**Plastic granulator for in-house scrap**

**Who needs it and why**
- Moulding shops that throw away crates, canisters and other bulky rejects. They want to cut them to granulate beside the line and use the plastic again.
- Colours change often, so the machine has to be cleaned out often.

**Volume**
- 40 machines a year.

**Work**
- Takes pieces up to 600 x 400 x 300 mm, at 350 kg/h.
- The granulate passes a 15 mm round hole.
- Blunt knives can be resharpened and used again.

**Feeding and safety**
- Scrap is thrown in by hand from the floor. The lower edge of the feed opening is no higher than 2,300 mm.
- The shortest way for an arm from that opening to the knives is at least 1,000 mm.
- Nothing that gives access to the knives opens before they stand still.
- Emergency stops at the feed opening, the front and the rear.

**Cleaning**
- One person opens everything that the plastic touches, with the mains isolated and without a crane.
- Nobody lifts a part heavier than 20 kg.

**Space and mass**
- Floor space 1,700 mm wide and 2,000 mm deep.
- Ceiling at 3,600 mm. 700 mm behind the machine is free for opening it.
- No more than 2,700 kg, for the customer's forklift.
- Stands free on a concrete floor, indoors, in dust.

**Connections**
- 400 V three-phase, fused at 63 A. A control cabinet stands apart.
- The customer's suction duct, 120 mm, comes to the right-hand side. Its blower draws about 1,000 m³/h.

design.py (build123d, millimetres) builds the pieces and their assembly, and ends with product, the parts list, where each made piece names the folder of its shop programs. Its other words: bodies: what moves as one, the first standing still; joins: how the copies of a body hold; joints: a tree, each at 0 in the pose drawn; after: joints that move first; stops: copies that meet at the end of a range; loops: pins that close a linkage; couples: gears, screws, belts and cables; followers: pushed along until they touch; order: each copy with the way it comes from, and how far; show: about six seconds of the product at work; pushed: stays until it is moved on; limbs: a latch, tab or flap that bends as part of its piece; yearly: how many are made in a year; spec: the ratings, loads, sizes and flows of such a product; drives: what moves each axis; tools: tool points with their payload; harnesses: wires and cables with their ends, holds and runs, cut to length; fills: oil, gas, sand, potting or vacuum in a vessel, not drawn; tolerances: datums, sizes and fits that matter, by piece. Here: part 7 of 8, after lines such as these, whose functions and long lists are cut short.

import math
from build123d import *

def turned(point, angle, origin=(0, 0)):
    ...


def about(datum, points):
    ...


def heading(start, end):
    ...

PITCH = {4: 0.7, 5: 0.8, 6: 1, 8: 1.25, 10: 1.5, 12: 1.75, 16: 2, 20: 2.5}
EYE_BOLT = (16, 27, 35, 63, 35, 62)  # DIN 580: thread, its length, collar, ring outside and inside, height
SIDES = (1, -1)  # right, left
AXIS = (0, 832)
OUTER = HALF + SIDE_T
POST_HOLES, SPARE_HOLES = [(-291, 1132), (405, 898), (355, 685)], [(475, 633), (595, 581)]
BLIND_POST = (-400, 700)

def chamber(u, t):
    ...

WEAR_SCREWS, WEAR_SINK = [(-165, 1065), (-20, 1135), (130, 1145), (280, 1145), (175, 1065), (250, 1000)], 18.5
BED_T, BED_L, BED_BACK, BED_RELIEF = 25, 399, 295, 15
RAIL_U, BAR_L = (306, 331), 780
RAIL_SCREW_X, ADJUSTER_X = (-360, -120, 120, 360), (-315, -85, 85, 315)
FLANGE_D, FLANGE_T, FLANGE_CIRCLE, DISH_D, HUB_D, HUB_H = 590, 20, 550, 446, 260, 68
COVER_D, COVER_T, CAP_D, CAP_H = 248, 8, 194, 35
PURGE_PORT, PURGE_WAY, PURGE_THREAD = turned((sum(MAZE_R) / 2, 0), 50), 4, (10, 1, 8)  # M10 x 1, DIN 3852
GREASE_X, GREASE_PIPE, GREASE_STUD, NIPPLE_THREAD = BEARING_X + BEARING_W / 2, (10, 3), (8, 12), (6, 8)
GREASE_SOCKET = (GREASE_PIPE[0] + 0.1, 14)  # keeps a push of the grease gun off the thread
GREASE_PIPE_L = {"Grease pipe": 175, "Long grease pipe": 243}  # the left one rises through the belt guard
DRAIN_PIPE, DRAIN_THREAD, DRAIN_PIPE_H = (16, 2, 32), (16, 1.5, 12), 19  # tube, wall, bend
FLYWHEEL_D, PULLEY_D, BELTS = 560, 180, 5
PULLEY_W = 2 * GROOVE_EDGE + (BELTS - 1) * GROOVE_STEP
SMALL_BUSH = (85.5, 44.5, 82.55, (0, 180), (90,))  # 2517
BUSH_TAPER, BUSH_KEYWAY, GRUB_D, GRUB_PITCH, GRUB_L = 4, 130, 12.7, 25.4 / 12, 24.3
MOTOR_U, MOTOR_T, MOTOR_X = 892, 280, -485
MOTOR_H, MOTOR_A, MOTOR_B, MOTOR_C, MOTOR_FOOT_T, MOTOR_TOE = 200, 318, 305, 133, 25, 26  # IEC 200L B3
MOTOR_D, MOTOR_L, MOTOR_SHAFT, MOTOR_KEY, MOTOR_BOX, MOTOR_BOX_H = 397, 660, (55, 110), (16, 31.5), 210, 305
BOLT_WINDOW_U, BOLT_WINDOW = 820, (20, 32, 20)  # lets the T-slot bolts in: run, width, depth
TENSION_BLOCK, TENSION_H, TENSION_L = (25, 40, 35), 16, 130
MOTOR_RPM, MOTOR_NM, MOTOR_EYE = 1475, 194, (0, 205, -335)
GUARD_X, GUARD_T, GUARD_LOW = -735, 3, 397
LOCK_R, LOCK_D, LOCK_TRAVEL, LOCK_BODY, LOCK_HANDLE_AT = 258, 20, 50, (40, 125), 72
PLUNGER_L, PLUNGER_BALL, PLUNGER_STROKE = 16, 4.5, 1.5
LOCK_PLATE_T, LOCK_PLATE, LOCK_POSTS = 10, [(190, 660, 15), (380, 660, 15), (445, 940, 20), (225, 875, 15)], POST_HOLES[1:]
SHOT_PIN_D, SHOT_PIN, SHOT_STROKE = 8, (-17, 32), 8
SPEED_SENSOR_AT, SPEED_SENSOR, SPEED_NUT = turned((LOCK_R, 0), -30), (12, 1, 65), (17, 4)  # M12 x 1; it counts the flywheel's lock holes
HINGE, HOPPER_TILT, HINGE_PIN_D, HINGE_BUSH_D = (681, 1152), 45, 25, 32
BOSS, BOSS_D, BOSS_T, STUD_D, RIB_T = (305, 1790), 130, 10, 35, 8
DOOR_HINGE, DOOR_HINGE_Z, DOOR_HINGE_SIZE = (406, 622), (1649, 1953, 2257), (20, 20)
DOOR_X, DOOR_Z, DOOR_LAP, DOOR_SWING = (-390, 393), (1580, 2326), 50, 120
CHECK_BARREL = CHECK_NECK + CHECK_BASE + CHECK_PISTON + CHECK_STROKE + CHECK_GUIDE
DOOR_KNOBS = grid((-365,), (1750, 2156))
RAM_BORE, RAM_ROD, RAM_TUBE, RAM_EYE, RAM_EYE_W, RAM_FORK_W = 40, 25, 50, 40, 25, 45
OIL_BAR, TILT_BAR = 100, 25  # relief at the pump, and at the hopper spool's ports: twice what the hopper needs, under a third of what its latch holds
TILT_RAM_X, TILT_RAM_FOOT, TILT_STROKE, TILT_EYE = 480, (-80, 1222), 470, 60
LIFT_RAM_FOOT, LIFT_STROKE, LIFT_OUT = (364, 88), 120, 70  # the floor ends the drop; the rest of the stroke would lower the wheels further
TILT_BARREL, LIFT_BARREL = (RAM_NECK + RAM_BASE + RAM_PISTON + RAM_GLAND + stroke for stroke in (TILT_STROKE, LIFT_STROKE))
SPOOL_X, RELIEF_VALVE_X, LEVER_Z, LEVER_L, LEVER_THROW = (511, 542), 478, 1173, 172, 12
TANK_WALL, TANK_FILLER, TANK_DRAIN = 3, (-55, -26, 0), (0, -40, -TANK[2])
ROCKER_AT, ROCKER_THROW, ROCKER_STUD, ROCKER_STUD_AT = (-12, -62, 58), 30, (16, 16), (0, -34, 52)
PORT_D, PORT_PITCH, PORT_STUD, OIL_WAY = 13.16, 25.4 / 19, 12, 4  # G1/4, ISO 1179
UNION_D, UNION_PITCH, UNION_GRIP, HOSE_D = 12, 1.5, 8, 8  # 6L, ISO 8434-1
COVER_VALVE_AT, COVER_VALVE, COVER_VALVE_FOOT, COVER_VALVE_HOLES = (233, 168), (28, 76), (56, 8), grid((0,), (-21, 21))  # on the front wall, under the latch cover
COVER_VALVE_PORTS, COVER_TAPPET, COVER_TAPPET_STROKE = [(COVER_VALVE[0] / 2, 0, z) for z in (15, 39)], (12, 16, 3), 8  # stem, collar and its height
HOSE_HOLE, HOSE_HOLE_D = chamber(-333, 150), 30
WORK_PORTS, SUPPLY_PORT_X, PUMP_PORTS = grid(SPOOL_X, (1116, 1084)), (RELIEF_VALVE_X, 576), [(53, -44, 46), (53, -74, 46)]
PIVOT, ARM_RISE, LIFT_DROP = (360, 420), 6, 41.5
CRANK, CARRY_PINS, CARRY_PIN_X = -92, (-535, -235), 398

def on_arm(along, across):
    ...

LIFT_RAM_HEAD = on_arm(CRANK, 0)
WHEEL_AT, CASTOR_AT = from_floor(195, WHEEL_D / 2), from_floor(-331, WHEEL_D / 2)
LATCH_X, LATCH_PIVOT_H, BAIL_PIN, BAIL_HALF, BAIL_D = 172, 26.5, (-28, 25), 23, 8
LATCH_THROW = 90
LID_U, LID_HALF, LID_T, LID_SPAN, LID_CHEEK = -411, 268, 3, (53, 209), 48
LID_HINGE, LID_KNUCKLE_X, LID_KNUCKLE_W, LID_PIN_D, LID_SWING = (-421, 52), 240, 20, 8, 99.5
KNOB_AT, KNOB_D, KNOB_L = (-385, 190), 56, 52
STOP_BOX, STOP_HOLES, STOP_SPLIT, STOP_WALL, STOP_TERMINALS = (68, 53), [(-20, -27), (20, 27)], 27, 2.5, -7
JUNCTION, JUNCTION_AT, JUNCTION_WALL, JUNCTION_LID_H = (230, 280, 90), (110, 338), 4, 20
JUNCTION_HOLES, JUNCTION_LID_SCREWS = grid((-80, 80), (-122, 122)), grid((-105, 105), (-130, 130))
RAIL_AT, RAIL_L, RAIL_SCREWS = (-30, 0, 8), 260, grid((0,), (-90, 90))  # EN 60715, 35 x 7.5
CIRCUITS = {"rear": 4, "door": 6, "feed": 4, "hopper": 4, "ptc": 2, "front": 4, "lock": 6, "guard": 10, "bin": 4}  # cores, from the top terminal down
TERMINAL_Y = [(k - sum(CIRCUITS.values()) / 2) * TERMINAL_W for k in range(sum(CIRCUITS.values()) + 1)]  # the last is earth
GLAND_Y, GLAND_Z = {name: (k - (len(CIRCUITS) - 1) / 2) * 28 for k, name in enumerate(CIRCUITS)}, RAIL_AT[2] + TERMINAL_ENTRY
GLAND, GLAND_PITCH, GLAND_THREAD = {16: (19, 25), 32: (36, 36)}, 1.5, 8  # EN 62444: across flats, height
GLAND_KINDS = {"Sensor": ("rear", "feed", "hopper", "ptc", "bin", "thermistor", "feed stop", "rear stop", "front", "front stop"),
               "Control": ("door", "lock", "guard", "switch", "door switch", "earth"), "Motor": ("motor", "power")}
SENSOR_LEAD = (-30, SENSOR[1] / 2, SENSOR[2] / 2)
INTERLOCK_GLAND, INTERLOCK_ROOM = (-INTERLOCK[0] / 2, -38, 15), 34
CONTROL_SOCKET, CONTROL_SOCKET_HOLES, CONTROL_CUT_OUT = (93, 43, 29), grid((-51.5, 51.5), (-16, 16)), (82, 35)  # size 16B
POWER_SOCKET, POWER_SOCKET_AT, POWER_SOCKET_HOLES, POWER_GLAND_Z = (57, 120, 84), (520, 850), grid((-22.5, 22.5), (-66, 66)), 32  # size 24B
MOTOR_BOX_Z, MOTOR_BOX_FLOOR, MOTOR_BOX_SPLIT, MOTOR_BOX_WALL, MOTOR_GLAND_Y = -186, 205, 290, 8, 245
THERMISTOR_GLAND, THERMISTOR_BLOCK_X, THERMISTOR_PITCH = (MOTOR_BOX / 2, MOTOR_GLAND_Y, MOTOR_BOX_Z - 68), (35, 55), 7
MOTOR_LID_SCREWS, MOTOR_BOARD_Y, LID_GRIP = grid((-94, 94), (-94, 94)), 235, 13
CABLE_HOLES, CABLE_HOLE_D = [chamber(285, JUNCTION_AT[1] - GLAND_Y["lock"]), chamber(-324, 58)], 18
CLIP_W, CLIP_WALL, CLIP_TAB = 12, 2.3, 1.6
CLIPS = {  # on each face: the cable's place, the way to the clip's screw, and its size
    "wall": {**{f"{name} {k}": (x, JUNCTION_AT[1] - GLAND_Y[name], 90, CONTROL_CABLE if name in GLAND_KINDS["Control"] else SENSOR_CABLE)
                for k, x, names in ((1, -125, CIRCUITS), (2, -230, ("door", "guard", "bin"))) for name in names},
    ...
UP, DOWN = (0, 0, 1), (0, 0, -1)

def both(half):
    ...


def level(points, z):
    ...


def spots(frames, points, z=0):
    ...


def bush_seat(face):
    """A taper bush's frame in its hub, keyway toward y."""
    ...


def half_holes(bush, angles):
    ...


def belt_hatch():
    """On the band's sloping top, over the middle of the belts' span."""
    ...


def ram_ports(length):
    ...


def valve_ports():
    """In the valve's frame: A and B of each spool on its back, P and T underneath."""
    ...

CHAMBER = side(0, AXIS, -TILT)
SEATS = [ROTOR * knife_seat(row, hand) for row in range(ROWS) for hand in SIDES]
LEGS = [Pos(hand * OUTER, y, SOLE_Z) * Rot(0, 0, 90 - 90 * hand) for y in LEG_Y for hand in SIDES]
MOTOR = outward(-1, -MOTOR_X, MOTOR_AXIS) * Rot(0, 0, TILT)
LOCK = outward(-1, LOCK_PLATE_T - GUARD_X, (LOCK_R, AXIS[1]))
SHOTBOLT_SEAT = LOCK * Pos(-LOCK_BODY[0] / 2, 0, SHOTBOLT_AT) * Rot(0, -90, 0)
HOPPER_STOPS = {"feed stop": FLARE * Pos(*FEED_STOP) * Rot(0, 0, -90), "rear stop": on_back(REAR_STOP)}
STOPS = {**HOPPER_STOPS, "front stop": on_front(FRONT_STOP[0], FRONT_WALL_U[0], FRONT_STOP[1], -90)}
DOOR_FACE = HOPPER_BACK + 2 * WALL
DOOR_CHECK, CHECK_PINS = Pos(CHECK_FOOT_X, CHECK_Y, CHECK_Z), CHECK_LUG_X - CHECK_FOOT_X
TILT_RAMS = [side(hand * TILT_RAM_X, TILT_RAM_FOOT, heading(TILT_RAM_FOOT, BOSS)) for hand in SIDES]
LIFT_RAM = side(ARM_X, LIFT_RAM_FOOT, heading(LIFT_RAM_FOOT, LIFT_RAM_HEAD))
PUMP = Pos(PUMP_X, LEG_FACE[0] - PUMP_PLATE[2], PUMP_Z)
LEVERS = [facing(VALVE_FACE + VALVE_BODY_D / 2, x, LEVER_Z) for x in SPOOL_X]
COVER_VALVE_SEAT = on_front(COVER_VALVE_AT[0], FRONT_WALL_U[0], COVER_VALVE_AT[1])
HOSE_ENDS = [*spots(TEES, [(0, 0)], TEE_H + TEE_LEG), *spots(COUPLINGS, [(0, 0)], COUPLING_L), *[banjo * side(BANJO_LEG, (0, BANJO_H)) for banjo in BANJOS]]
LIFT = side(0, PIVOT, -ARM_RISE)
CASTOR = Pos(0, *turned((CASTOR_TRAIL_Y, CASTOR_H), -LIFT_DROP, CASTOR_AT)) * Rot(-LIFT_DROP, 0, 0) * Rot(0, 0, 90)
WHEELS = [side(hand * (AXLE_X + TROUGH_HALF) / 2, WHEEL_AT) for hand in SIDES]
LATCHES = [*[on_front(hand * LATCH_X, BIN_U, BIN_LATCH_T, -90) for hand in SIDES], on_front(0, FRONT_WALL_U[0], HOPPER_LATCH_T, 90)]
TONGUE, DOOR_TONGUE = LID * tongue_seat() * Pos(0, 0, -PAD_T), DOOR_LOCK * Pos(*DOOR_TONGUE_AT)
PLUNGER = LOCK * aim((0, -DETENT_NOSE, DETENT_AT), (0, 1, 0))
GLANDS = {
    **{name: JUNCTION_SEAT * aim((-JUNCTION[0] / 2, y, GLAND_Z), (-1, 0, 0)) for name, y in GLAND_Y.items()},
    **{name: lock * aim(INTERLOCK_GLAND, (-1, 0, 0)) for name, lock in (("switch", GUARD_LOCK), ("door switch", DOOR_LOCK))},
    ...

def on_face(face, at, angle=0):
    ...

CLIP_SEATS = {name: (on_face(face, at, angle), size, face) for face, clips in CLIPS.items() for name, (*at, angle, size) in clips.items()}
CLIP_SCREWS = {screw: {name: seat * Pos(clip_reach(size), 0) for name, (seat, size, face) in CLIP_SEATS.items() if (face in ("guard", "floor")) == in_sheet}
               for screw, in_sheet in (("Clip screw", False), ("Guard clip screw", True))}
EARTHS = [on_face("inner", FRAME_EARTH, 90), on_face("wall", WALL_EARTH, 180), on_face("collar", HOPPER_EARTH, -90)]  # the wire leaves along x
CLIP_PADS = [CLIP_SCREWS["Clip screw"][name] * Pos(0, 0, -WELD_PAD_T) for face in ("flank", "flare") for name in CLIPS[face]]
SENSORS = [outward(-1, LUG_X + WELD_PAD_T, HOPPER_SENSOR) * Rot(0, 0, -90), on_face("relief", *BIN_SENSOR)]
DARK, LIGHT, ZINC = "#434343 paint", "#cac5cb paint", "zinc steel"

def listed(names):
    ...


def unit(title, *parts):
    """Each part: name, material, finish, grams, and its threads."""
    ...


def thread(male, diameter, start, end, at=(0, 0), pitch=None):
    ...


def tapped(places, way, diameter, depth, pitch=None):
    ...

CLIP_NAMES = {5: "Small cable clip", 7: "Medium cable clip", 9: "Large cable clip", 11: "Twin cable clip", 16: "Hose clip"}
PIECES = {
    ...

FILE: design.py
    **unit("junction box 230 x 280 x 110, die-cast, gasketed lid, IP65", ("Junction box", "aluminium", "grey paint", 1800), ("Junction box lid", "aluminium", "grey paint", 880)),
    **unit(f"DIN rail 35 x 7.5, {RAIL_L} long", ("Terminal rail", "steel", ZINC, 90)),
    **unit("feed-through block for a 35 mm rail, 5.2 wide, screw clamps, 24 A", ("Terminal", "PA6-GF30 V0", "light grey plastic", 7.3)),
    **unit("earthing block for a 35 mm rail, 5.2 wide, screw clamps", ("Earth terminal", "PA6-GF30 V0", "green plastic", 10)),
    **unit("end clamp for a 35 mm rail, 9.5 wide", ("End clamp", "PA6-GF30 V0", "grey plastic", 12)),
    **unit("heavy-duty connector 16B, bulkhead inlet, 72 pins and earth, 250 V, 10 A", ("Control socket", "aluminium", "grey paint", 210)),
    **unit("heavy-duty connector 24B, surface-mounted mains inlet, 6 pins and earth, 690 V, 70 A", ("Power socket", "aluminium", "grey paint", 720)),
    **unit("circular connector M12 A, 12 pins, panel, front mount, moulded back, 30 V, 1.5 A",
           ("Guard socket", "brass", "nickel", 22, thread(True, 16, -15, 0, pitch=GLAND_PITCH)),
           ("Guard socket nut", "brass", "nickel", 2.8, thread(False, 16, -GUARD_T - 3, -GUARD_T, pitch=GLAND_PITCH))),
    **unit("domed nylon gland M16 x 1.5 with a 5 mm insert, IP68", ("Sensor cable gland", "PA6", "black plastic", 7, thread(True, 16, -GLAND_THREAD, 0, pitch=GLAND_PITCH))),
    **unit("domed nylon gland M16 x 1.5 with a 7 mm insert, IP68", ("Control cable gland", "PA6", "black plastic", 7, thread(True, 16, -GLAND_THREAD, 0, pitch=GLAND_PITCH))),
    **unit("domed nylon gland M32 x 1.5 with a 21 mm insert, IP68", ("Motor cable gland", "PA6", "black plastic", 30, thread(True, 32, -GLAND_THREAD, 0, pitch=GLAND_PITCH))),
    **unit(f"snap-in cable bush for an {CABLE_HOLE_D} mm hole, 40 long, nylon", ("Cable bush", "PA6", "black plastic", 4)),
    **unit(f"snap-in cable bush for a {HOSE_HOLE_D} mm hole, 40 long, nylon", ("Hose bush", "PA6", "black plastic", 7)),
    **{name: entry for size, name in CLIP_NAMES.items() for entry in unit(f"rubber-lined steel clamp DIN 3016 for {size} mm, band 12 wide, M5", (name, "steel", "blackened steel", 5)).values()},
}
for springy in ("V-belt", "Pin circlip", "Hinge circlip"):
    PIECES[springy]["flexible"] = True
for standpipe, mouth in GREASE_PIPE_L.items():
    PIECES[standpipe]["threads"] = [thread(True, GREASE_STUD[0], -GREASE_STUD[1], 0), thread(False, NIPPLE_THREAD[0], mouth, mouth - NIPPLE_THREAD[1])]
PIECES["Adjuster rail"]["threads"] = [{"male": False, "d": 12, "pitch": PITCH[12], "from": [0, BED_T / 2, x], "to": [RAIL_U[1] - RAIL_U[0], BED_T / 2, x]} for x in ADJUSTER_X]
PIECES["Motor pulley"]["threads"] = [thread(False, GRUB_D, PULLEY_W, PULLEY_W - GRUB_L, tuple(spot.position)[:2], GRUB_PITCH)
                                     for spot in spots([bush_seat(PULLEY_W)], half_holes(SMALL_BUSH, SMALL_BUSH[3]))]
PIECES["Tension block"]["threads"] = [thread(False, 16, 0, TENSION_BLOCK[0], (0, TENSION_H))]
PIECES["Bearing housing"]["threads"] = [*tapped([(0, HUB_D / 2 - GREASE_SOCKET[1], GREASE_X - OUTER)], (0, -1, 0), *GREASE_STUD),
                                        thread(False, PURGE_THREAD[0], 0, -PURGE_THREAD[2], PURGE_PORT, PURGE_THREAD[1])]
PIECES["Drive cover"]["threads"] = tapped([(0, -CAP_D / 2, DRAIN_PIPE_H)], (0, 1, 0), DRAIN_THREAD[0], DRAIN_THREAD[2], DRAIN_THREAD[1])
PIECES["Lock plate"]["threads"] = [thread(False, SPEED_SENSOR[0], 0, LOCK_PLATE_T, SPEED_SENSOR_AT, SPEED_SENSOR[1])]
PIECES["Left side plate"]["threads"] = [thread(False, 12, 0, 24, at) for at in about(AXIS, [*POST_HOLES, BLIND_POST])]

PIECES["Motor housing"]["threads"] = [*tapped([(x, MOTOR_BOX_SPLIT, MOTOR_BOX_Z + z) for x, z in MOTOR_LID_SCREWS], (0, -1, 0), 6, 16),
                                      *tapped([(MOTOR_BOX / 2, MOTOR_GLAND_Y, MOTOR_BOX_Z)], (-1, 0, 0), 32, MOTOR_BOX_WALL, GLAND_PITCH),
                                      *tapped([THERMISTOR_GLAND], (-1, 0, 0), 16, MOTOR_BOX_WALL, GLAND_PITCH),
                                      *tapped([MOTOR_EYE], (0, -1, 0), EYE_BOLT[0], EYE_BOLT[1] + 3)]
PIECES["Junction box"]["threads"] = [*tapped(level(JUNCTION_LID_SCREWS, JUNCTION[2]), DOWN, 6, 16),
                                     *tapped([(RAIL_AT[0], y, RAIL_AT[2]) for _, y in RAIL_SCREWS], DOWN, 4, 6.5),
                                     *tapped([(JUNCTION[0] / 2, y, GLAND_Z + z) for y, z in CONTROL_SOCKET_HOLES], (-1, 0, 0), 4, JUNCTION_WALL),
                                     *tapped([(-JUNCTION[0] / 2, y, GLAND_Z) for y in GLAND_Y.values()], (1, 0, 0), 16, JUNCTION_WALL, GLAND_PITCH)]
PIECES["Power socket"]["threads"] = [hole for size, hand in zip((32, 16), SIDES)
                                     for hole in tapped([(0, hand * POWER_SOCKET[1] / 2, POWER_GLAND_Z)], (0, -hand, 0), size, GLAND_THREAD, GLAND_PITCH)]
for ported, faces in {"Tilt cylinder barrel": [(ram_ports(TILT_BARREL), DOWN)], "Lift cylinder barrel": [(ram_ports(LIFT_BARREL), DOWN)],
                      "Cover valve body": [(COVER_VALVE_PORTS, (-1, 0, 0))], "Hand pump body": [(PUMP_PORTS, DOWN)], "Control valve body": valve_ports()}.items():
    PIECES[ported]["threads"] = [hole for ports, way in faces for hole in tapped(ports, way, PORT_D, PORT_STUD + 1, PORT_PITCH)]
PIECES["Hand pump body"]["threads"] += [*tapped([TANK_FILLER], DOWN, PORT_D, PORT_STUD, PORT_PITCH), *tapped([TANK_DRAIN], UP, PORT_D, PORT_STUD, PORT_PITCH)]
PIECES["Guard lock switch"]["threads"] = tapped([INTERLOCK_GLAND], (1, 0, 0), 16, 10, GLAND_PITCH)
PIECES["Emergency stop box"]["threads"] = tapped([(0, -STOP_BOX[0] / 2, STOP_SPLIT / 2)], (0, 1, 0), 16, STOP_WALL, GLAND_PITCH)


def copies(names):
    """Spells out "Pin-1..3, Plate" as Pin-1, Pin-2, Pin-3, Plate-1."""
    out = []
    for name in listed(names):
        piece, _, numbers = name.rpartition("-")
        if name.startswith("@"):
            out.append(name)
        elif numbers[0].isdigit():
            first, _, last = numbers.partition("..")
            out += [f"{piece}-{k}" for k in range(int(first), int(last or first) + 1)]
        else:
            out.append(f"{name}-1")
    return out


def batch(name, index, count):
    return f"{name}-{index * count + 1}..{(index + 1) * count}"


def joined(firsts, seconds, how="weld"):
    return [[a, b, how] for a in copies(firsts) for b in copies(seconds)]


def clip_copy(name):
    size = CLIP_SEATS[name][1]
    return f"{CLIP_NAMES[size]}-{[other for other, seat in CLIP_SEATS.items() if seat[1] == size].index(name) + 1}"


def clip_copies(face):
    """The clips on a face, and their screws."""
    screws = [f"{screw}-{k}" for screw, seats in CLIP_SCREWS.items() for k, name in enumerate(seats, 1) if name in CLIPS[face]]
    return ", ".join(map(clip_copy, CLIPS[face])), ", ".join(screws)


def gland_copies(*names):
    return ", ".join(f"{kind} cable gland-{glands.index(name) + 1}" for kind, glands in GLAND_KINDS.items() for name in names if name in glands)


def where(frame, *point):
    return list((frame * Pos(*point)).position if point else frame.position)


def toward(frame, *way):
    return list((frame * Pos(*way)).position - frame.position)


# ---- Joins. Welds are MAG fillets, plug welds on the bin's front, and projection welds at the door's nuts. The wear rings are preheated.
# Screws are 8.8 or better; those of the knives are 10.9, at 280 N m. All that have no lock washer or locknut go in with thread locker
LEG_PARTS = [(f"Leg web-{k + 1}", batch(f"{end} leg cheek", k % 2, 2), f"Leg shelf-{k + 1}", f"{end} sole-{k % 2 + 1}") for k, end in enumerate(("Front", "Front", "Rear", "Rear"))]
FLANK_PADS, FLARE_PAD = f"Clip pad-1..{len(CLIP_PADS) - 1}", f"Clip pad-{len(CLIP_PADS)}"
JOINS = [
    *joined("Front beam, Rear beam, Front wall, Rear wall", "Right side plate, Left side plate"),
    *joined("Front wall, Cover post, Hinge block-1..2", "Front beam"),
    *joined("Latch block-1..2", "Front wall"),
    *joined("Motor arm-1", "Right side plate"), *joined("Motor arm-2", "Left side plate"),
    *joined("Right inner star, Right outer star, Left inner star, Left outer star, End disc-1..2", "Rotor shaft"),
    *[join for web, cheeks, shelf, sole in LEG_PARTS for join in joined(cheeks, f"{web}, {shelf}, {sole}") + joined(web, sole)],
    *joined("Pivot block-1, Cylinder lug-1..2, Hose lug", "Rear leg cheek-1"), *joined("Pivot block-2", "Rear leg cheek-4"),
    *joined("Outrigger gusset-1", "Rear sole-1, Rear leg cheek-2"), *joined("Outrigger gusset-2", "Rear sole-2, Rear leg cheek-3"),
    *joined("Pump plate", "Front leg cheek-1"),
    *joined("Base beam-1..2", "Base end-1..2, Motor rail-1..2"),
    *joined("Guard band, Guard floor, Lock plate", "Guard side"), *joined("Lock housing", "Lock plate"),
    *joined("Guard band, Guard tray", "Guard floor"), *joined("Tray end-1..2", "Guard tray"),
    *joined("Guard lip, Guard eye, Guard tab-2..5", "Guard band"), *joined("Guard tab-1", "Guard floor"),
    *joined("Hopper back, Hopper front, Hopper roof, Collar front, Slide plate, Impact plate", "Hopper side-1..2"),
    *joined("Hopper back, Hopper front, Flap bar-2", "Hopper roof"),
    *joined("Collar back, Hatch frame, Check lug-1", "Hopper back"), *joined("Catch wedge", "Collar front"),
    *joined("Door hinge pin-1..3", "Hopper back"), *joined("Door hinge leaf-1..3, Check lug-2, Panel rib-1..2, Tongue bracket", "Cleaning door"),
    *joined("Panel rib-1..2", "Impact panel"),
    *joined("Sensor pad", "Collar side-2"), *joined(FLANK_PADS, "Hopper side-2"), *joined(FLARE_PAD, "Left chute side"),
    *joined("Right chute side, Left chute side", "Chute flange, Chute roof, Chute floor"),
    *joined("Chute roof, Chute floor", "Chute flange"), *joined("Flap bar-1, Mouth flap bar", "Chute roof"),
    *joined("Hose rail", "Cylinder bracket-1"),
    *joined("Arm cheek-1..2", "Torque tube"), *joined("Lift arm-1, Outlet saddle", "Outlet pad"), *joined("Outlet saddle, Docking plate", "Outlet stub"),
    *joined("Bin front, Bin back, Bin floor", "Bin side-1..2"), *joined("Screen stop, Screen lip", "Screen ledge-1..2"),
    *joined("Cradle rib-1..2", "Bin front, Bin back, Screen stop, Screen lip"),
    *joined("Bin rim, Castor pad", "Bin front"), *joined("Castor pad, Castor seat", "Castor post"),
    *joined("Open trough end, Closed trough end", "Trough, Bin floor"),
    *joined("Bin pipe, Wheel block-1", "Open trough end"), *joined("Wheel block-2", "Closed trough end"),
    *joined("Hinge knuckle-1..2, Tongue pad", "Latch cover"), *joined("Door nut-1..2", "Hopper back"),
    *[join for k in (1, 2) for join in (
        *joined(f"Tension block-{k}, Tension block-{k + 2}", f"Motor rail-{k}"),
        *joined(f"Collar side-{k}, Boss disc-{k}", f"Hopper side-{k}"), *joined(f"Hopper lug-{k}", f"Collar side-{k}"),
        *joined(f"Boss stud-{k}", f"Boss disc-{k}"), *joined(batch("Boss rib", k - 1, 4), f"Boss disc-{k}, Boss stud-{k}"),
        *joined(f"Arm cheek-{k}, Arm cheek-{k + 2}, Carrying pin-{k}, Carrying pin-{k + 2}", f"Lift arm-{k}"),
        *joined(f"Bin fork-{k}, Rear bin fork-{k}, Bin slide-{k}, Screen ledge-{k}", f"Bin side-{k}"), *joined(f"Lap strip-{k}", f"Wear ring-{k}"),
        *joined(f"Inner shaft seal-{k}", f"Bearing housing-{k}", "press"), *joined(f"Bin seal-{k}", f"Bin side-{k}", "glue"),
        *joined(f"Hinge bush-{k}", f"Hopper lug-{k}", "press"), *joined(f"Cover pin-{k}", f"Hinge knuckle-{k}", "press"))],
    *joined("Bearing inner ring-1..2, Flywheel key", "Rotor shaft", "press"),
    *joined("Outer shaft seal", "Drive cover", "press"), *joined("Base plug", "Base end-1", "snap"), *joined("Hatch seal", "Hatch frame", "glue"),
    *joined("Beam seal", "Rear beam", "glue"), *joined("Purge cap", "Purge pipe", "press"),
    *joined("Purge coupling", "Purge pipe", "crimp"),  # its nut closes the cutting ring into the tube
    *joined("Cable bush-1..2", "Left side plate", "snap"), *joined("Hose bush", "Right side plate", "snap"), *joined("End clamp-1..2", "Terminal rail", "clamp"),
    *joined("Hose holder", "Rear leg cheek-1", "snap"), *joined("Pipe seal", "Bin pipe", "press"),  # the seal is stretched on
    *joined("Bail magnet-1..2", "Front beam", "glue"), *joined("Lever grip", "Pump lever", "press"), *joined("Pump lever", "Lever clip-1..2", "snap"),
    *joined(f"Terminal-1..{len(TERMINAL_Y) - 1}, Earth terminal, End clamp-1..2", "Terminal rail", "snap"),
    *joined("Flywheel taper bush", "Rotor shaft, Flywheel", "press"), *joined("Motor taper bush", "Motor shaft, Motor pulley", "press"),
    *joined("Screen", "Cradle rib-1..2, Screen ledge-1..2, Screen stop", "rests"),  # stop and lip trap its edges, and the lap strips its ends
]

# ---- What moves
LATCH_NAMES = [("right latch", "Bin latch bail-1"), ("left latch", "Bin latch bail-2"), ("hopper latch", "Hopper latch bail-1")]
HANDS = [(1, "right"), (2, "left")]
HOPPER_FACES = ("hopper", "collar", "flank", "flare")
BODIES = {name: copies(members) for name, members in {
    "frame": "Right side plate, Left side plate",
    "rotor": "Rotor shaft, Right inner star, Right outer star, Left inner star, Left outer star, End disc-1..2, Rotor knife-1..6, Knife washer-1..24,"
             "Knife bolt-1..24, Setting screw-1..12, Setting locknut-1..12, Bearing inner ring-1..2, Bearing nut-1..2, Flywheel key, Flywheel, Flywheel taper bush, Bush screw-1..3",
    "motor": "Motor shaft, Motor pulley, Motor taper bush, Bush screw-4..5",
    "hopper": "Hopper side-1..2, Hopper back, Hopper front, Hopper roof, Collar side-1..2, Collar front, Collar back, Slide plate, Impact plate,"
              "Hopper lug-1..2, Hinge bush-1..2, Boss disc-1..2, Boss stud-1..2, Boss rib-1..8, Pin circlip-7..8, Catch wedge, Latch catch-3, Catch screw-1..4,"
              "Door hinge pin-1..3, Door nut-1..2, Check lug-1, Door check screw-1, Sensor pad, Safety sensor-1, Sensor screw-1..2, Chute flange, Chute roof, Chute floor, Right chute side, Left chute side,"
              "Chute screw-1..12, Flap bar-1..2, Front flap, Rear flap, Flap strip-1..2, Flap screw-1..17, Earth lock washer-3, Earth screw-3,"
              "Mouth flap bar, Mouth flap, Mouth flap strip, Hatch frame, Hatch seal, Guard lock switch-2, Door lock screw-1..2, Stop box screw-1..4,"
              "Emergency stop box-1..2, Emergency stop contacts-1..2, Emergency stop lid-1..2, Emergency stop collar-1..2,"
              + ", ".join([FLANK_PADS, FLARE_PAD, gland_copies("door switch", *HOPPER_STOPS), *[names for face in HOPPER_FACES for names in clip_copies(face)]]),
    "cleaning door": "Cleaning door, Door hinge leaf-1..3, Impact panel, Panel rib-1..2, Check lug-2, Door check screw-2, Tongue bracket, Guard lock tongue-2, Tongue screw-3..4",
    "door check barrel": "Door check barrel", "door check rod": "Door check rod",
    "lower door knob": "Door knob-1", "upper door knob": "Door knob-2",
    **{f"{hand} tilt barrel": f"Tilt cylinder barrel-{k}, Tilt holding valve-{k}, {batch('Banjo coupling', k - 1, 2)}, {batch('Hose end', k + 4, 2)}" for k, hand in HANDS},
    **{f"{hand} tilt rod": f"Tilt cylinder rod-{k}, Tilt cylinder eye-{k}" for k, hand in HANDS},
    "lift": "Lift arm-1..2, Arm cheek-1..4, Torque tube, Carrying pin-1..4, Outlet pad, Outlet saddle, Outlet stub, Docking plate,"
            "Lift pin-1..2, Lift pin-4, Pin circlip-1..2, Pin circlip-4",
    "lift barrel": "Lift cylinder barrel, Lift holding valve, Banjo coupling-5..6, Hose end-15..16", "lift rod": "Lift cylinder rod",
    "bin": "Bin side-1..2, Bin front, Bin back, Bin rim, Bin floor, Bin slide-1..2, Cradle rib-1..2, Screen ledge-1..2, Screen stop, Screen lip, Screen, Trough, Open trough end,"
           "Closed trough end, Bin pipe, Bin fork-1..2, Rear bin fork-1..2, Wheel block-1..2, Wheel axle-1..2, Castor pad, Castor post, Castor seat, Castor plate,"
           "Castor lock washer-1..4, Castor screw-1..4, Latch catch-1..2, Bin catch screw-1..8, Bin catch nut-1..8, Pipe seal, Bin seal-1..2,"
           "Damper, Damper lock washer-1..2, Damper screw-1..2",
    **{f"{hand} wheel": f"Bin wheel-{k}" for k, hand in HANDS},
    "castor fork": "Castor fork", "castor wheel": "Castor wheel",
    **{name: f"Latch lever-{k + 1}" for k, (name, _) in enumerate(LATCH_NAMES)},
    **{f"{name} bail": bail for name, bail in LATCH_NAMES},
    "latch cover": "Latch cover, Hinge knuckle-1..2, Cover pin-1..2, Cover handle, Handle screw-1..2, Tongue pad, Guard lock tongue, Tongue screw-1..2",
    "cover knob": "Cover knob", "cover valve": "Cover valve tappet",
    "hopper lever": "Control valve lever-1", "lift lever": "Control valve lever-2", "pump rocker": "Hand pump rocker",
    "rotor lock": "Lock bolt, Lock handle", "detent": "Plunger ball", "shotbolt": "Shotbolt pin",
    **{name: f"Emergency stop button-{k}" for k, name in enumerate(STOPS, 1)},
}.items()}

RIGHT, LEFT, AHEAD, BEHIND = (1, 0, 0), (-1, 0, 0), (0, -1, 0), (0, 1, 0)
ROLL_OUT, BIN_TRAVEL = (0, *turned((-1, 0), -LIFT_DROP)), 900


def joint(name, kind, on, at, axis, span=None, **more):
    return {"name": name, "type": kind, "on": on, "moves": name, "at": list(at), "axis": list(axis), **({"range": list(span)} if span else {}), **more}


COVER_OPEN = {"cover knob": 360, "latch cover": LID_SWING}
BIN_FREE = {**COVER_OPEN, **{f"{hand} latch{part}": LATCH_THROW for _, hand in HANDS for part in ("", " bail")}}
JOINTS = [
    joint("rotor", "hinge", "frame", (0, *AXIS), LEFT),
    joint("motor", "hinge", "frame", where(MOTOR), LEFT),
    joint("cover knob", "screw", "frame", (LID_HALF, *chamber(*KNOB_AT)), RIGHT, (0, 12 * 360), pitch=PITCH[10], comes_out=True),
    joint("latch cover", "hinge", "frame", (0, *chamber(*LID_HINGE)), RIGHT, (0, LID_SWING), after={"cover knob": 360}, holds_by="hand"),
    joint("cover valve", "slide", "frame", where(COVER_VALVE_SEAT, 0, 0, COVER_VALVE[1]), toward(COVER_VALVE_SEAT, *UP), (0, COVER_TAPPET_STROKE)),
    *[joint(name, "hinge", "frame", where(latch, 0, 0, LATCH_PIVOT_H), toward(latch, 0, 1, 0), (0, LATCH_THROW), after=COVER_OPEN, holds_by="hand")  # shut, it stays past centre
      for (name, _), latch in zip(LATCH_NAMES, LATCHES)],
    *[joint(f"{name} bail", "hinge", name, where(latch, BAIL_PIN[0], 0, BAIL_PIN[1]), toward(latch, 0, -1, 0), slack=True) for (name, _), latch in zip(LATCH_NAMES, LATCHES)],
    joint("hopper", "hinge", "frame", (0, *HINGE), LEFT, (0, HOPPER_TILT), after={**COVER_OPEN, "hopper latch": LATCH_THROW}),
    *[joint(f"{hand} tilt barrel", "hinge", "frame", where(ram), RIGHT) for (_, hand), ram in zip(HANDS, TILT_RAMS)],
    *[joint(f"{hand} tilt rod", "slide", f"{hand} tilt barrel", where(ram, TILT_BARREL, 0, 0), toward(ram, 1, 0, 0)) for (_, hand), ram in zip(HANDS, TILT_RAMS)],
    *[joint(f"{name} door knob", "screw", "hopper", (x, DOOR_FACE, z), BEHIND, (0, 3000), pitch=PITCH[10], comes_out=True) for name, (x, z) in zip(("lower", "upper"), DOOR_KNOBS)],
    joint("cleaning door", "hinge", "hopper", (*DOOR_HINGE, DOOR_HINGE_Z[1]), DOWN, (0, DOOR_SWING), after={"lower door knob": 3000, "upper door knob": 3000},
          holds_by="hand"),
    joint("door check barrel", "hinge", "hopper", where(DOOR_CHECK), UP),
    joint("door check rod", "slide", "door check barrel", where(DOOR_CHECK, CHECK_BARREL, 0, 0), RIGHT),
    joint("lift", "hinge", "frame", (0, *PIVOT), RIGHT, (0, LIFT_DROP), after=BIN_FREE),
    joint("lift barrel", "hinge", "frame", where(LIFT_RAM), RIGHT),
    joint("lift rod", "slide", "lift barrel", where(LIFT_RAM, LIFT_BARREL, 0, 0), toward(LIFT_RAM, 1, 0, 0)),
    joint("bin", "slide", "lift", (0, *on_arm(CARRY_PINS[1], 0)), ROLL_OUT, (0, BIN_TRAVEL), after={**BIN_FREE, "lift": LIFT_DROP}, comes_out=True),
    *[joint(f"{hand} wheel", "hinge", "bin", where(place), RIGHT) for (_, hand), place in zip(HANDS, WHEELS)],
    joint("castor fork", "hinge", "bin", where(CASTOR), toward(CASTOR, *UP)),
    joint("castor wheel", "hinge", "castor fork", (0, *CASTOR_AT), RIGHT),
    *[joint(name, "hinge", "frame", where(lever), RIGHT, both(LEVER_THROW), holds_by="hand")  # the spool's spring centres it
      for name, lever in zip(("hopper lever", "lift lever"), LEVERS)],
    joint("pump rocker", "hinge", "frame", where(PUMP, *ROCKER_AT), RIGHT, both(ROCKER_THROW), holds_by="hand"),
    joint("shotbolt", "slide", "frame", where(SHOTBOLT_SEAT), BEHIND, (0, SHOT_STROKE)),
    joint("rotor lock", "slide", "frame", where(LOCK), RIGHT, (0, LOCK_TRAVEL), after={"shotbolt": SHOT_STROKE}, holds_by=["Plunger ball-1", "Lock bolt-1"]),
    joint("detent", "slide", "frame", where(PLUNGER), DOWN, (0, PLUNGER_STROKE)),
    *[joint(name, "slide", "hopper" if name in HOPPER_STOPS else "frame", where(stop), toward(stop, *DOWN), (0, 5)) for name, stop in STOPS.items()],
]


def latches_at(lever, bail):
    return {f"{name}{part}": angle for name, _ in LATCH_NAMES for part, angle in (("", lever), (" bail", bail))}


def ram_torque(pivot, foot, head, swing, bar):
    """The least that one cylinder gives about the pivot as it runs out, in N m."""
    ends = [turned(about(pivot, [head])[0], angle, pivot) for angle in (0, swing)]
    lever = min(abs(turned(about(foot, [pivot])[0], -heading(foot, end))[1]) for end in ends)
    return round(bar / 10 * math.pi / 4 * RAM_BORE ** 2 * lever / 1000)


TILT_NM, LIFT_NM = 2 * ram_torque(HINGE, TILT_RAM_FOOT, BOSS, -HOPPER_TILT, TILT_BAR), ram_torque(PIVOT, LIFT_RAM_FOOT, LIFT_RAM_HEAD, LIFT_DROP, OIL_BAR)
ROTOR_NM, ROTOR_RPM = round(0.96 * MOTOR_NM * FLYWHEEL_D / PULLEY_D), round(MOTOR_RPM * PULLEY_D / FLYWHEEL_D)
CUT_NM, HOPPER_NM, BIN_NM = 500, 2130, 590  # the mean cut at full output, an estimate; the weight of the shut hopper and of the full bin


# ---- Order of assembly
def put(names, way=None, travel=100):
    return {"put": copies(names), **({"from": list(way), "travel": travel} if way else {})}


def lead(names, *moves):
    """Each move is a way and a length, from the piece's place outward."""
    return {"put": copies(names), "path": [[length * v for v in way] for way, length in moves]}


def swung(step, centre, angle):
    return {**step, "turn": {"at": [0, *centre], "axis": list(RIGHT), "angle": angle}}


def clips_on(*faces):
    return [put(names, toward(on_face(face, (0, 0)), *UP), 100 if face in ("inner", "relief") else 30) for face in faces for names in clip_copies(face)]


def stops_on(*names):
    return [step for k, (name, stop) in enumerate(STOPS.items()) if name in names for step in (
        put(f"Emergency stop box-{k + 1}, Emergency stop contacts-{k + 1}", toward(stop, *UP)), put(batch("Stop box screw", k, 2), toward(stop, *UP)),
        put(gland_copies(name), toward(stop, *AHEAD), 30))]


def group(name, *steps):
    return {"group": name, "steps": list(steps)}


DOWNHILL, UPHILL, OVER, UNDER = (toward(CHAMBER, *way) for way in (RIGHT, LEFT, BEHIND, AHEAD))
ARM_UNDER, CASTOR_UNDER, LIP_UNDER = toward(LIFT, *AHEAD), toward(CASTOR, *DOWN), toward(TONGUE, *DOWN)
OUTSIDE = [(1, RIGHT, LEFT), (2, LEFT, RIGHT)]
LEG_EXTRAS = [[put("Pump plate", AHEAD)], [],
              [put("Outrigger gusset-1", RIGHT), put("Cylinder lug-1", AHEAD), put("Pivot block-1, Cylinder lug-2, Hose lug", AHEAD)],
              [put("Outrigger gusset-2", LEFT), put("Pivot block-2", AHEAD)]]

FRAME_STEPS = [
    put("Left side plate"), put("Front beam, Rear beam", RIGHT), put("Front wall", OVER), put("Rear wall", OVER, 500), put("Right side plate", RIGHT),
    put("Motor arm-1..2", DOWNHILL, 250), put("Latch block-1..2", UPHILL, 200), put("Cover post", OVER, 200), put("Hinge block-1..2", OVER, 200),
    *[step for k, (web, cheeks, shelf, sole) in enumerate(LEG_PARTS) for out in [toward(LEGS[k], *RIGHT)] for step in (
        group(f"leg {k + 1}", put(sole), put(web, UP), put(cheeks, out, 200), put(shelf, out, 200), *LEG_EXTRAS[k]),
        put(f"@leg {k + 1}", out), put(batch("Leg washer", k, 4), out, 200), put(batch("Leg screw", k, 4), out, 200))],
    put("Mount cup-1..6, Mount pad-1..6", DOWN, 150), lead("Mount nut-1, Mount nut-3, Mount nut-5", (UP, 100), (RIGHT, 150)),
    lead("Mount nut-2, Mount nut-4, Mount nut-6", (UP, 100), (LEFT, 150)),
    *[step for name, (k, _, inside) in zip(("Right wear plate", "Left wear plate"), OUTSIDE) for step in (
        lead(name, (inside, 30), (OVER, 500)), lead(batch("Wear plate screw", k - 1, len(WEAR_SCREWS)), (inside, 50), (OVER, 500)))],
]
ROTOR_STEPS = [
    group("rotor", put("Rotor shaft"), put("Right inner star", RIGHT, 500), put("Left inner star", LEFT, 620), put("Right outer star", RIGHT, 300),
          put("Left outer star", LEFT, 420), put("End disc-1", RIGHT, 150), put("End disc-2", LEFT, 280),
          *[step for k, seat in enumerate(SEATS) for off in [toward(seat, *AHEAD)] for step in (
              group(f"knife {k + 1}", put(f"Rotor knife-{k + 1}"), *[put(batch(name, k, 2), toward(seat, *RIGHT), 40) for name in ("Setting locknut", "Setting screw")]),
              put(f"@knife {k + 1}", (0, *off[1:]), 200), put(batch("Knife washer", k, 4), off, 200), put(batch("Knife bolt", k, 4), off, 200))]),
    put("@rotor", RIGHT, 1150),
    *[step for k, out, inside in OUTSIDE for step in (
        group(f"wear ring {k}", put(f"Wear ring-{k}"), put(f"Lap strip-{k}", inside)),
        group(f"housing {k}", put(f"Bearing housing-{k}"), put(f"@wear ring {k}", inside), put(batch("Ring screw", k - 1, 12), out),
              put(f"Inner shaft seal-{k}", out), put("Purge screw" if out == RIGHT else "Purge coupling", out)),
        put(f"@housing {k}", out, 300), put(batch("Flange screw", k - 1, 8), out), *[put("Locating ring", out, 250)] * (out == LEFT),
        put(f"Bearing outer ring-{k}, Bearing inner ring-{k}", out, 250), put(f"Bearing nut-{k}", out, 200))],
    group("drive cover", put("Drive cover"), put("Outer shaft seal", RIGHT), put("Drain pipe", DOWN, 30)),
    put("Drain stay, Purge pipe", LEFT), put("Pipe stay", UP), put("Stay screw-1..4", LEFT),
    put("Bearing cap", RIGHT), put("Cover screw-1..6", RIGHT), put("@drive cover", LEFT, 200), put("Cover screw-7..12", LEFT),
    put("Grease pipe, Long grease pipe", UP, 250), put("Grease nipple-1..2, Purge cap", UP, 50), put("Grease drain screw", DOWN, 30),
    put("Keeper screw-1..2", LEFT), put("Keeper screw-3..4", RIGHT),
    put("Front clamp bar", UPHILL, 300), put("Bed knife-1..2", UPHILL, 300), put("Bed knife screw-1..6", OVER, 150),
    put("Bed knife-3..4", DOWNHILL, 300), put("Clamp bar", DOWNHILL, 300), put("Rear bed knife screw-1..6", UNDER, 150),
    *[step for k, (back, over) in enumerate(((UPHILL, UNDER), (DOWNHILL, OVER))) for step in (
        put(f"Adjuster rail-{k + 1}", back, 200), put(batch("Rail screw", k, 4), over),
        *[put(batch(name, k, 4), back, 150) for name in ("Adjuster locknut", "Adjusting screw", "Pull screw")])],
    put("Cover strip", DOWNHILL), put("Strip screw-1..5", DOWNHILL),
]
TERMINALS_ON = [*copies("End clamp-2, Earth terminal"), *copies(f"Terminal-1..{len(TERMINAL_Y) - 1}")[::-1], "End clamp-1"]
WIRING_STEPS = [
    put("Safety sensor-2, Power socket, Socket tab", RIGHT), put("Sensor screw-3..4, Power socket screw-1..4, Tab screw-1..2, Earth lock washer-1", RIGHT),
    put("Guard socket, Cable bush-1..2", LEFT, 50), put("Guard socket nut, Earth screw-1, Hose bush", RIGHT), put(gland_copies("power"), UP), put(gland_copies("earth"), DOWN, 30),
    put("Junction box", DOWNHILL), put("Junction box screw-1..4, Terminal rail, Earth lock washer-2", DOWNHILL), put("Terminal rail screw-1..2, Earth screw-2", DOWNHILL),
    *[put(", ".join(TERMINALS_ON[k::2]), DOWNHILL) for k in (0, 1)],
    put("Control socket", RIGHT), put("Control socket screw-1..4", RIGHT), put(gland_copies(*CIRCUITS), LEFT),
    *clips_on("wall", "inner", "relief", "outer", "beam", "right", "top", "front"), *stops_on("front stop"),
]
BIN_STEPS = [
    group("lift", put("Torque tube"),
          *[step for k, out, inside in OUTSIDE for step in (put(f"Arm cheek-{k}", out), put(f"Lift arm-{k}", out), put(f"Arm cheek-{k + 2}", out),
                                                            put(f"Carrying pin-{k}, Carrying pin-{k + 2}", inside))],
          put("Outlet pad", ARM_UNDER), put("Outlet saddle", ARM_UNDER), put("Outlet stub", ARM_UNDER), put("Docking plate", LEFT)),
    group("bin", put("Bin side-2"), put("Bin front", RIGHT), put("Bin back", RIGHT), put("Bin slide-2, Screen ledge-2", RIGHT, 800), put("Cradle rib-1..2", RIGHT, 650),
          put("Screen stop", UP), put("Bin slide-1, Screen ledge-1", RIGHT, 150), put("Bin side-1", RIGHT), put("Screen lip", OVER), put("Bin floor", ARM_UNDER), put("Bin rim", UPHILL),
          put("Open trough end, Closed trough end", ARM_UNDER), put("Trough", ARM_UNDER, 250), put("Bin pipe", RIGHT), put("Pipe seal", RIGHT),
          *[put(f"Bin fork-{k}, Rear bin fork-{k}, Wheel block-{k}", out) for k, out, _ in OUTSIDE],
          put("Castor pad", CASTOR_UNDER), put("Castor post", CASTOR_UNDER), put("Castor seat", CASTOR_UNDER),
          put("Castor plate, Castor fork, Castor wheel", CASTOR_UNDER), put("Castor lock washer-1..4", CASTOR_UNDER), put("Castor screw-1..4", CASTOR_UNDER),
          *[put(f"{name}-{k}", inside) for k, _, inside in OUTSIDE for name in ("Bin wheel", "Wheel axle")],
          put("Latch catch-1..2", UPHILL), put("Bin catch screw-1..8", UPHILL), put("Bin catch nut-1..8", DOWNHILL),
          put("Bin seal-1", RIGHT), put("Bin seal-2", LEFT), put("Screen", RIGHT, 820),
          put("Damper", LEFT), put("Damper lock washer-1..2", LEFT), put("Damper screw-1..2", LEFT)),
    put("Beam seal", UNDER),
    group("loaded lift", put("@lift"), put("@bin", ROLL_OUT, BIN_TRAVEL)),
    lead("@loaded lift", (UNDER, 140), (DOWN, 700)),  # the frame is lowered over it
    put("Lift pin-1", RIGHT), put("Lift pin-2", LEFT),
    swung(lead("Lift cylinder barrel, Lift cylinder rod", (DOWN, 55), (RIGHT, 200)), LIFT_RAM_HEAD, -20),
    put("Lift pin-3..4", RIGHT), put("Pin circlip-1, Pin circlip-3..4", LEFT, 20), put("Pin circlip-2", RIGHT, 20),
]
DRIVE_STEPS = [
    group("motor base", put("Base end-2"), put("Base beam-1..2", RIGHT), put("Base end-1", RIGHT), put("Motor rail-1..2", OVER), put("Tension block-1..4", OVER),
          put("Base plug", RIGHT), *[lead(f"T-slot bolt-{k}, T-slot bolt-{k + 2}", (DOWNHILL, BOLT_WINDOW_U - MOTOR_U - u), (OVER, 50)) for k, u in enumerate(both(MOTOR_A / 2), 1)],
          *[put(batch(name, k, 2), way, 150) for k, way in enumerate((UPHILL, DOWNHILL)) for name in ("Tension locknut", "Tension screw")]),
    put("@motor base", DOWNHILL, 350), put("Base screw-1..4", UNDER),
    lead("Motor housing, Motor cowl, Motor shaft, Motor terminal board, Motor thermistor block", (OVER, 50), (BEHIND, 500)),
    put("Motor eye bolt", OVER), put(gland_copies("motor", "thermistor"), UPHILL, 30),
    *[lead(f"{name}-{k}, {name}-{k + 2}", (OVER, 21), away) for k, away in ((1, (UPHILL, 60)), (2, (DOWNHILL, 100))) for name in ("Motor washer", "Motor nut")],
    put("Guard back", LEFT, 200), put("Guard shield", LEFT, 200), put("Guard back screw-1..3, Shield screw-1..2, Sling hole cover-1..2", LEFT),
    put("Sling cover screw-1..4", LEFT), put("Shield nut-1..2", RIGHT, 25),
    put("Flywheel key", UP), put("Flywheel", LEFT, 200), put("Flywheel taper bush", LEFT, 200), put("Motor pulley", LEFT, 150), put("Motor taper bush", LEFT),
    put("Bush screw-1..5", LEFT),
    {"put": copies(f"V-belt-1..{BELTS}"), "in_place": "wound"},  # laid into the grooves with the motor slid forward
]
HOPPER_STEPS = [
    put("Valve bracket", RIGHT), put("Valve bracket screw-1..2", RIGHT), put("Control valve body, Control valve lever-1..2", UP, 150), put("Valve screw-1..2", BEHIND, 70),
    *[put(names, out) for k, out, _ in OUTSIDE for names in (f"Hinge arm-{k}", batch("Hinge arm washer", k - 1, 5), batch("Hinge arm screw", k - 1, 5))],
    group("chute", put("Chute flange"), put("Right chute side, Left chute side", AHEAD), put("Chute floor", AHEAD), put("Chute roof", UP), put(FLARE_PAD, LEFT),
          put("Flap bar-1, Mouth flap bar", DOWN), put("Mouth flap", AHEAD, 150),  # it bends past the sill
          put("Mouth flap strip", AHEAD, 150), put("Flap screw-11..17", AHEAD, 150),
          put("Front flap", BEHIND, 150), put("Flap strip-1", BEHIND, 150), put("Flap screw-1..5", BEHIND, 150)),
    group("cleaning door", put("Cleaning door"), put("Panel rib-1..2", AHEAD), put("Impact panel", AHEAD), put("Check lug-2", UP), put("Tongue bracket", BEHIND),
          put("Door hinge leaf-1..3, Door hinge pin-1..3", BEHIND), put("Guard lock tongue-2", DOWN), put("Tongue screw-3..4", AHEAD)),
    group("hopper", put("Hopper back"), put("Hatch frame, Door nut-1..2", AHEAD), put("Hopper side-2", LEFT), put("Slide plate, Impact plate", AHEAD, 800), put("Hopper front", RIGHT),
          put("Hopper side-1", RIGHT), put("Hopper roof", UP), lead("Flap bar-2", (DOWN, 100), (AHEAD, 400)), put("Collar front", AHEAD), put("Collar back, Check lug-1", BEHIND), put("Catch wedge", AHEAD),
          *[put(names, out) for k, out, _ in OUTSIDE for names in (f"Collar side-{k}, Boss disc-{k}", f"Hopper lug-{k}, Boss stud-{k}", batch("Boss rib", k - 1, 4))],
          put(f"Sensor pad, {FLANK_PADS}", LEFT), put("Guard lock switch-2", BEHIND), put("Door lock screw-1..2", BEHIND), put(gland_copies("door switch"), DOWN, 30),
          put("Hatch seal", BEHIND), put("@cleaning door", BEHIND), put("Door knob-1..2", BEHIND), put("Hinge bush-1", RIGHT), put("Hinge bush-2", LEFT),
          put("Door check barrel, Door check rod", BEHIND), put("Door check screw-1", DOWN, 40), put("Door check screw-2", UP, 40),
          lead("Rear flap", (DOWN, 100), (AHEAD, 400)), lead("Flap strip-2", (DOWN, 700), (AHEAD, 400)), put("Flap screw-6..10", BEHIND),
          put("Latch catch-3", UPHILL), put("Catch screw-1..4", UPHILL), put("Safety sensor-1", LEFT), put("Sensor screw-1..2", LEFT),
          put("Earth lock washer-3", BEHIND), put("Earth screw-3", BEHIND),
          put("@chute", AHEAD), *[lead(batch("Chute screw", k, 3), (AHEAD, 22), (way, 200)) for k, way in enumerate((DOWN, UP, LEFT, RIGHT))], *clips_on(*HOPPER_FACES),
          *stops_on(*HOPPER_STOPS)),
    put("@hopper", UP, 300),
    *[step for k, out, inside in OUTSIDE for step in (
        put(f"Hinge shims-{k}", BEHIND), put(f"Hinge pin-{k}", out), put(f"Hinge shims-{k + 2}", inside, 20), put(f"Hinge circlip-{k}", inside, 20),
        group(f"tilt cylinder {k}", put(f"Cylinder bracket-{k}"), *[put("Hose rail", AHEAD)] * (out == RIGHT),
              put(f"Tilt cylinder barrel-{k}, Tilt cylinder rod-{k}, Tilt cylinder eye-{k}", UP), put(f"Fork pin-{k}", out), put(f"Pin circlip-{k + 4}", inside, 20)),
        put(f"Bracket spacer-{k}", out), put(f"@tilt cylinder {k}", out), put(f"{batch('Bracket screw', k - 1, 2)}, Pin circlip-{k + 6}", out))],
]
SIDE_NUTS, GUARD_NUTS = len(CLIPS["guard"]), len(CLIP_SCREWS["Guard clip screw"])
FITTING_STEPS = [
    put("Guard post-1..4", LEFT, 300),

    group("belt guard", put("Guard side"), put("Guard band", RIGHT), put("Guard floor", DOWN), put("Guard tray", RIGHT, 200), put("Tray end-1..2", RIGHT, 200),
          put("Guard tab-1..3", RIGHT), lead("Guard tab-4..5", (DOWN, 50), (RIGHT, 200)), put("Guard lip", RIGHT), put("Guard eye", UP), put("Lock plate", LEFT), put("Lock housing", LEFT),
          put("Guard handle-1..2", LEFT), put("Guard handle screw-1..4", RIGHT, 320), *[put(names, toward(belt_hatch(), *UP)) for names in ("Belt cover", "Belt cover screw-1..2")],
          put("Lock bolt", RIGHT, 130), put("Lock handle", UP), put("Plunger body, Plunger ball", DOWN), put("Shotbolt body, Shotbolt pin", BEHIND), put("Shotbolt screw-1..2", BEHIND),
          put("Speed sensor, Speed sensor nut", LEFT), *clips_on("guard", "floor"),
          put(f"Guard clip nut-1..{SIDE_NUTS}", RIGHT), put(f"Guard clip nut-{SIDE_NUTS + 1}..{GUARD_NUTS}", UP)),
    put("@belt guard", LEFT, 350), put("Guard screw-1..2, Lock plate screw-1..2", LEFT), put("Guard tab screw-1..3", RIGHT, 30),
    put("Hand pump body, Hand pump rocker", AHEAD), put("Pump lock washer-1..4", AHEAD, 200), put("Pump screw-1..4", AHEAD, 200),
    put("Drain plug", DOWN, 30), put("Breather plug", UP, 30),
    put("Run tee-1..2, Stud coupling-1..2", BEHIND, 30), put("Stud coupling-3..4", DOWN), put("Stud coupling-5..6", UP, 30),
    put("Cover valve body, Cover valve tappet", UPHILL), put("Cover valve screw-1..2", UPHILL), put("Stud coupling-7..8", RIGHT, 30),
    put("Tilt holding valve-1, Lift holding valve", RIGHT), put("Tilt holding valve-2", LEFT),
    put("Banjo coupling-1..2, Banjo coupling-5..6", RIGHT, 30), put("Banjo coupling-3..4", LEFT, 30), put("Hose holder", AHEAD, 30),
    lead("Hose elbow-1..2", (LEFT, UNION_GRIP + 1), (BEHIND, 50), (DOWN, 100), (RIGHT, 200)),
    *[put(f"Hose end-{k}", toward(end, *UP), 15) for k, end in enumerate(HOSE_ENDS, 1)],
    put("Lever clip-1..2", LEFT), put("Lever clip screw-1..2", LEFT), group("pump lever", put("Pump lever"), put("Lever grip", UP, 120)), put("@pump lever", LEFT, 50),
    lead("Latch base-1..2, Latch lever-1..2, Bin latch bail-1..2", (UNDER, 8), (UPHILL, 17), (OVER, 200), (UPHILL, 200)),
    put("Bail magnet-1..2", UNDER, 60),
    lead("Latch base-3, Latch lever-3, Hopper latch bail", (OVER, 8), (UPHILL, 150)), put("Latch screw-1..12", UPHILL),
    group("guard lock", put("Guard lock switch"), put(gland_copies("switch"), LEFT)), put("@guard lock", UPHILL), put("Guard lock screw-1..2", UPHILL),
    group("latch cover", put("Latch cover"), put("Hinge knuckle-1..2", UPHILL), put("Tongue pad", LIP_UNDER), put("Cover handle", UPHILL), put("Handle screw-1..2", DOWNHILL),
          put("Guard lock tongue", LIP_UNDER), put("Tongue screw-1..2", LIP_UNDER)),
    lead("@latch cover", (OVER, 35), (UPHILL, 150)), put("Cover pin-1", RIGHT, 50), put("Cover pin-2", LEFT, 50), put("Cover knob", RIGHT, 30),
    *[put(f"Emergency stop lid-{k}, Emergency stop collar-{k}, Emergency stop button-{k}", toward(stop, *UP))
      for k, stop in enumerate(STOPS.values(), 1)],  # the lids go on once the wires are in
    put("Motor terminal lid", OVER), put("Lid screw-1..4", OVER), *[lead(names, (DOWNHILL, 200), (OVER, 600)) for names in ("Junction box lid", "Lid screw-5..8")],
]


# ---- Wiring. A cabinet that stands apart holds the fuses, the star-delta starter with its overload relay, the safety relay, a safe timer and a standstill monitor:
# it gives 400 V, 55 A to the power socket and 24 V DC, each circuit fused at 1 A, to the control socket.
# The sensor of hopper or bin, a guard lock, the shotbolt, a stop button or a hot motor drops the contactors.
# Springs lock latch cover, cleaning door and rotor lock. They are freed when two channels agree: a safe timer has run for 180 s since the contactors dropped
# (the rotor coasts for about 70 s), and the speed sensor has given no pulse for 10 s. The door is freed only while the hopper's sensor reads shut.
# A driven rotor that gives no pulse for 2 s, jammed or with a failed sensor, drops the contactors. While the mains are isolated, a 24 V battery of 7 Ah in the cabinet
# feeds timer, standstill monitor, locks and the sensors of flywheel and hopper. Without current every lock stays shut.
# Power socket: 7 x 10 to the motor's six winding ends, 16 to the frame's earth stud; a strap of 6 earths the hopper.
# Control socket, through the junction box: 4 x 0.34 to the sensors of hopper and bin and to each emergency stop, 6 x 0.5 to each guard lock,
# 2 x 0.5 to the motor's thermistors, and 10 x 0.25 to the belt guard's plug, which serves the shotbolt and the speed sensor.
def wire_end(copy, by, frame, at, out, **more):
    return {"on": copy, "by": by, "at": where(frame, *at), "out": toward(frame, *out), **more}


def wire_ends(copy, by, frame, pins, out, **more):
    middle = [sum(values) / len(pins) for values in zip(*pins.values())]
    return wire_end(copy, by, frame, middle, out, pins={str(pin): where(frame, *at) for pin, at in pins.items()}, **more)


def earth_lug(k):
    return wire_end(("Left side plate-1", "Rear wall-1", "Collar back-1")[k], "ring M8", EARTHS[k], (0, 0, 0), RIGHT, row=toward(EARTHS[k], *UP))


def sensor_lead(k):
    return wire_end(f"Safety sensor-{k + 1}", "lead", SENSORS[k], SENSOR_LEAD, BEHIND)


def stop_contacts(k):
    stop = list(STOPS.values())[k]
    return wire_end(f"Emergency stop contacts-{k + 1}", "ferrule", stop, (0, STOP_TERMINALS, STOP_SPLIT / 2), AHEAD, row=toward(stop, *RIGHT), pitch=5)


def lock_terminals(k, gland):
    return wire_end(f"Guard lock switch-{k + 1}", "screw", GLANDS[gland], (0, 0, -INTERLOCK_ROOM), UP, pitch=2)


def cable(kind, diameter, start, end, cores, first=1):
    """Each core: net, colour, amps. Their pins count up from first at the start, and from 1 at the end."""
    return {"kind": kind, "d": diameter, "from": start, "to": end, "cores": [[net, str(first + k), str(k + 1), *more] for k, (net, *more) in enumerate(cores)]}


def harness(name, ends, runs, **lines):
    stations = [station for run in runs for station in (run["via"] if isinstance(run, dict) else run) if isinstance(station, str)]
    return {"name": name, "after": "Cover knob-1", "ends": ends, "holds": {station: HOLDS[station] for station in stations if station not in ends}, "runs": runs, **lines}


def sensor_cores(output):
    return [("+24V", "brown", 0.05), (f"{output}2", "white", 0.01), ("0V", "blue", 0.05), (f"{output}1", "black", 0.01)]


def contact_cores(name, colours=("brown", "white", "blue", "black")):
    return [(f"{name}_{contact}", colour, 0.05) for contact, colour in zip((11, 12, 21, 22), colours)]


def lock_cores(name):
    return [(f"{name}_FREE", "brown", 0.4), ("0V", "white", 0.4), *contact_cores(name, ("green", "yellow", "grey", "pink"))]


HOLDS = {
    **{name: {"by": clip_copy(name), "at": where(seat, 0, 0, size / 2 + CLIP_WALL), "along": toward(seat, *BEHIND)} for name, (seat, size, _) in CLIP_SEATS.items()},
    **{f"{name} gland": {"by": gland_copies(name), "at": where(gland, 0, 0, 16), "along": toward(gland, *UP)} for name, gland in GLANDS.items()},
}
SENSOR_KIND = "4x0.34 PUR flex cable"
BOLT_CORES, SPEED_CORES = lock_cores("BOLT"), sensor_cores("SPEED_")
CORES = {
    "rear": contact_cores("REAR_STOP"), "door": lock_cores("DOOR"), "feed": contact_cores("FEED_STOP"), "hopper": sensor_cores("HOPPER_OSSD"),
    "ptc": [("PTC_1", "brown", 0.01), ("PTC_2", "white", 0.01)], "front": contact_cores("FRONT_STOP"), "lock": lock_cores("COVER"),
    "guard": [*BOLT_CORES, *SPEED_CORES], "bin": sensor_cores("BIN_OSSD"),
}
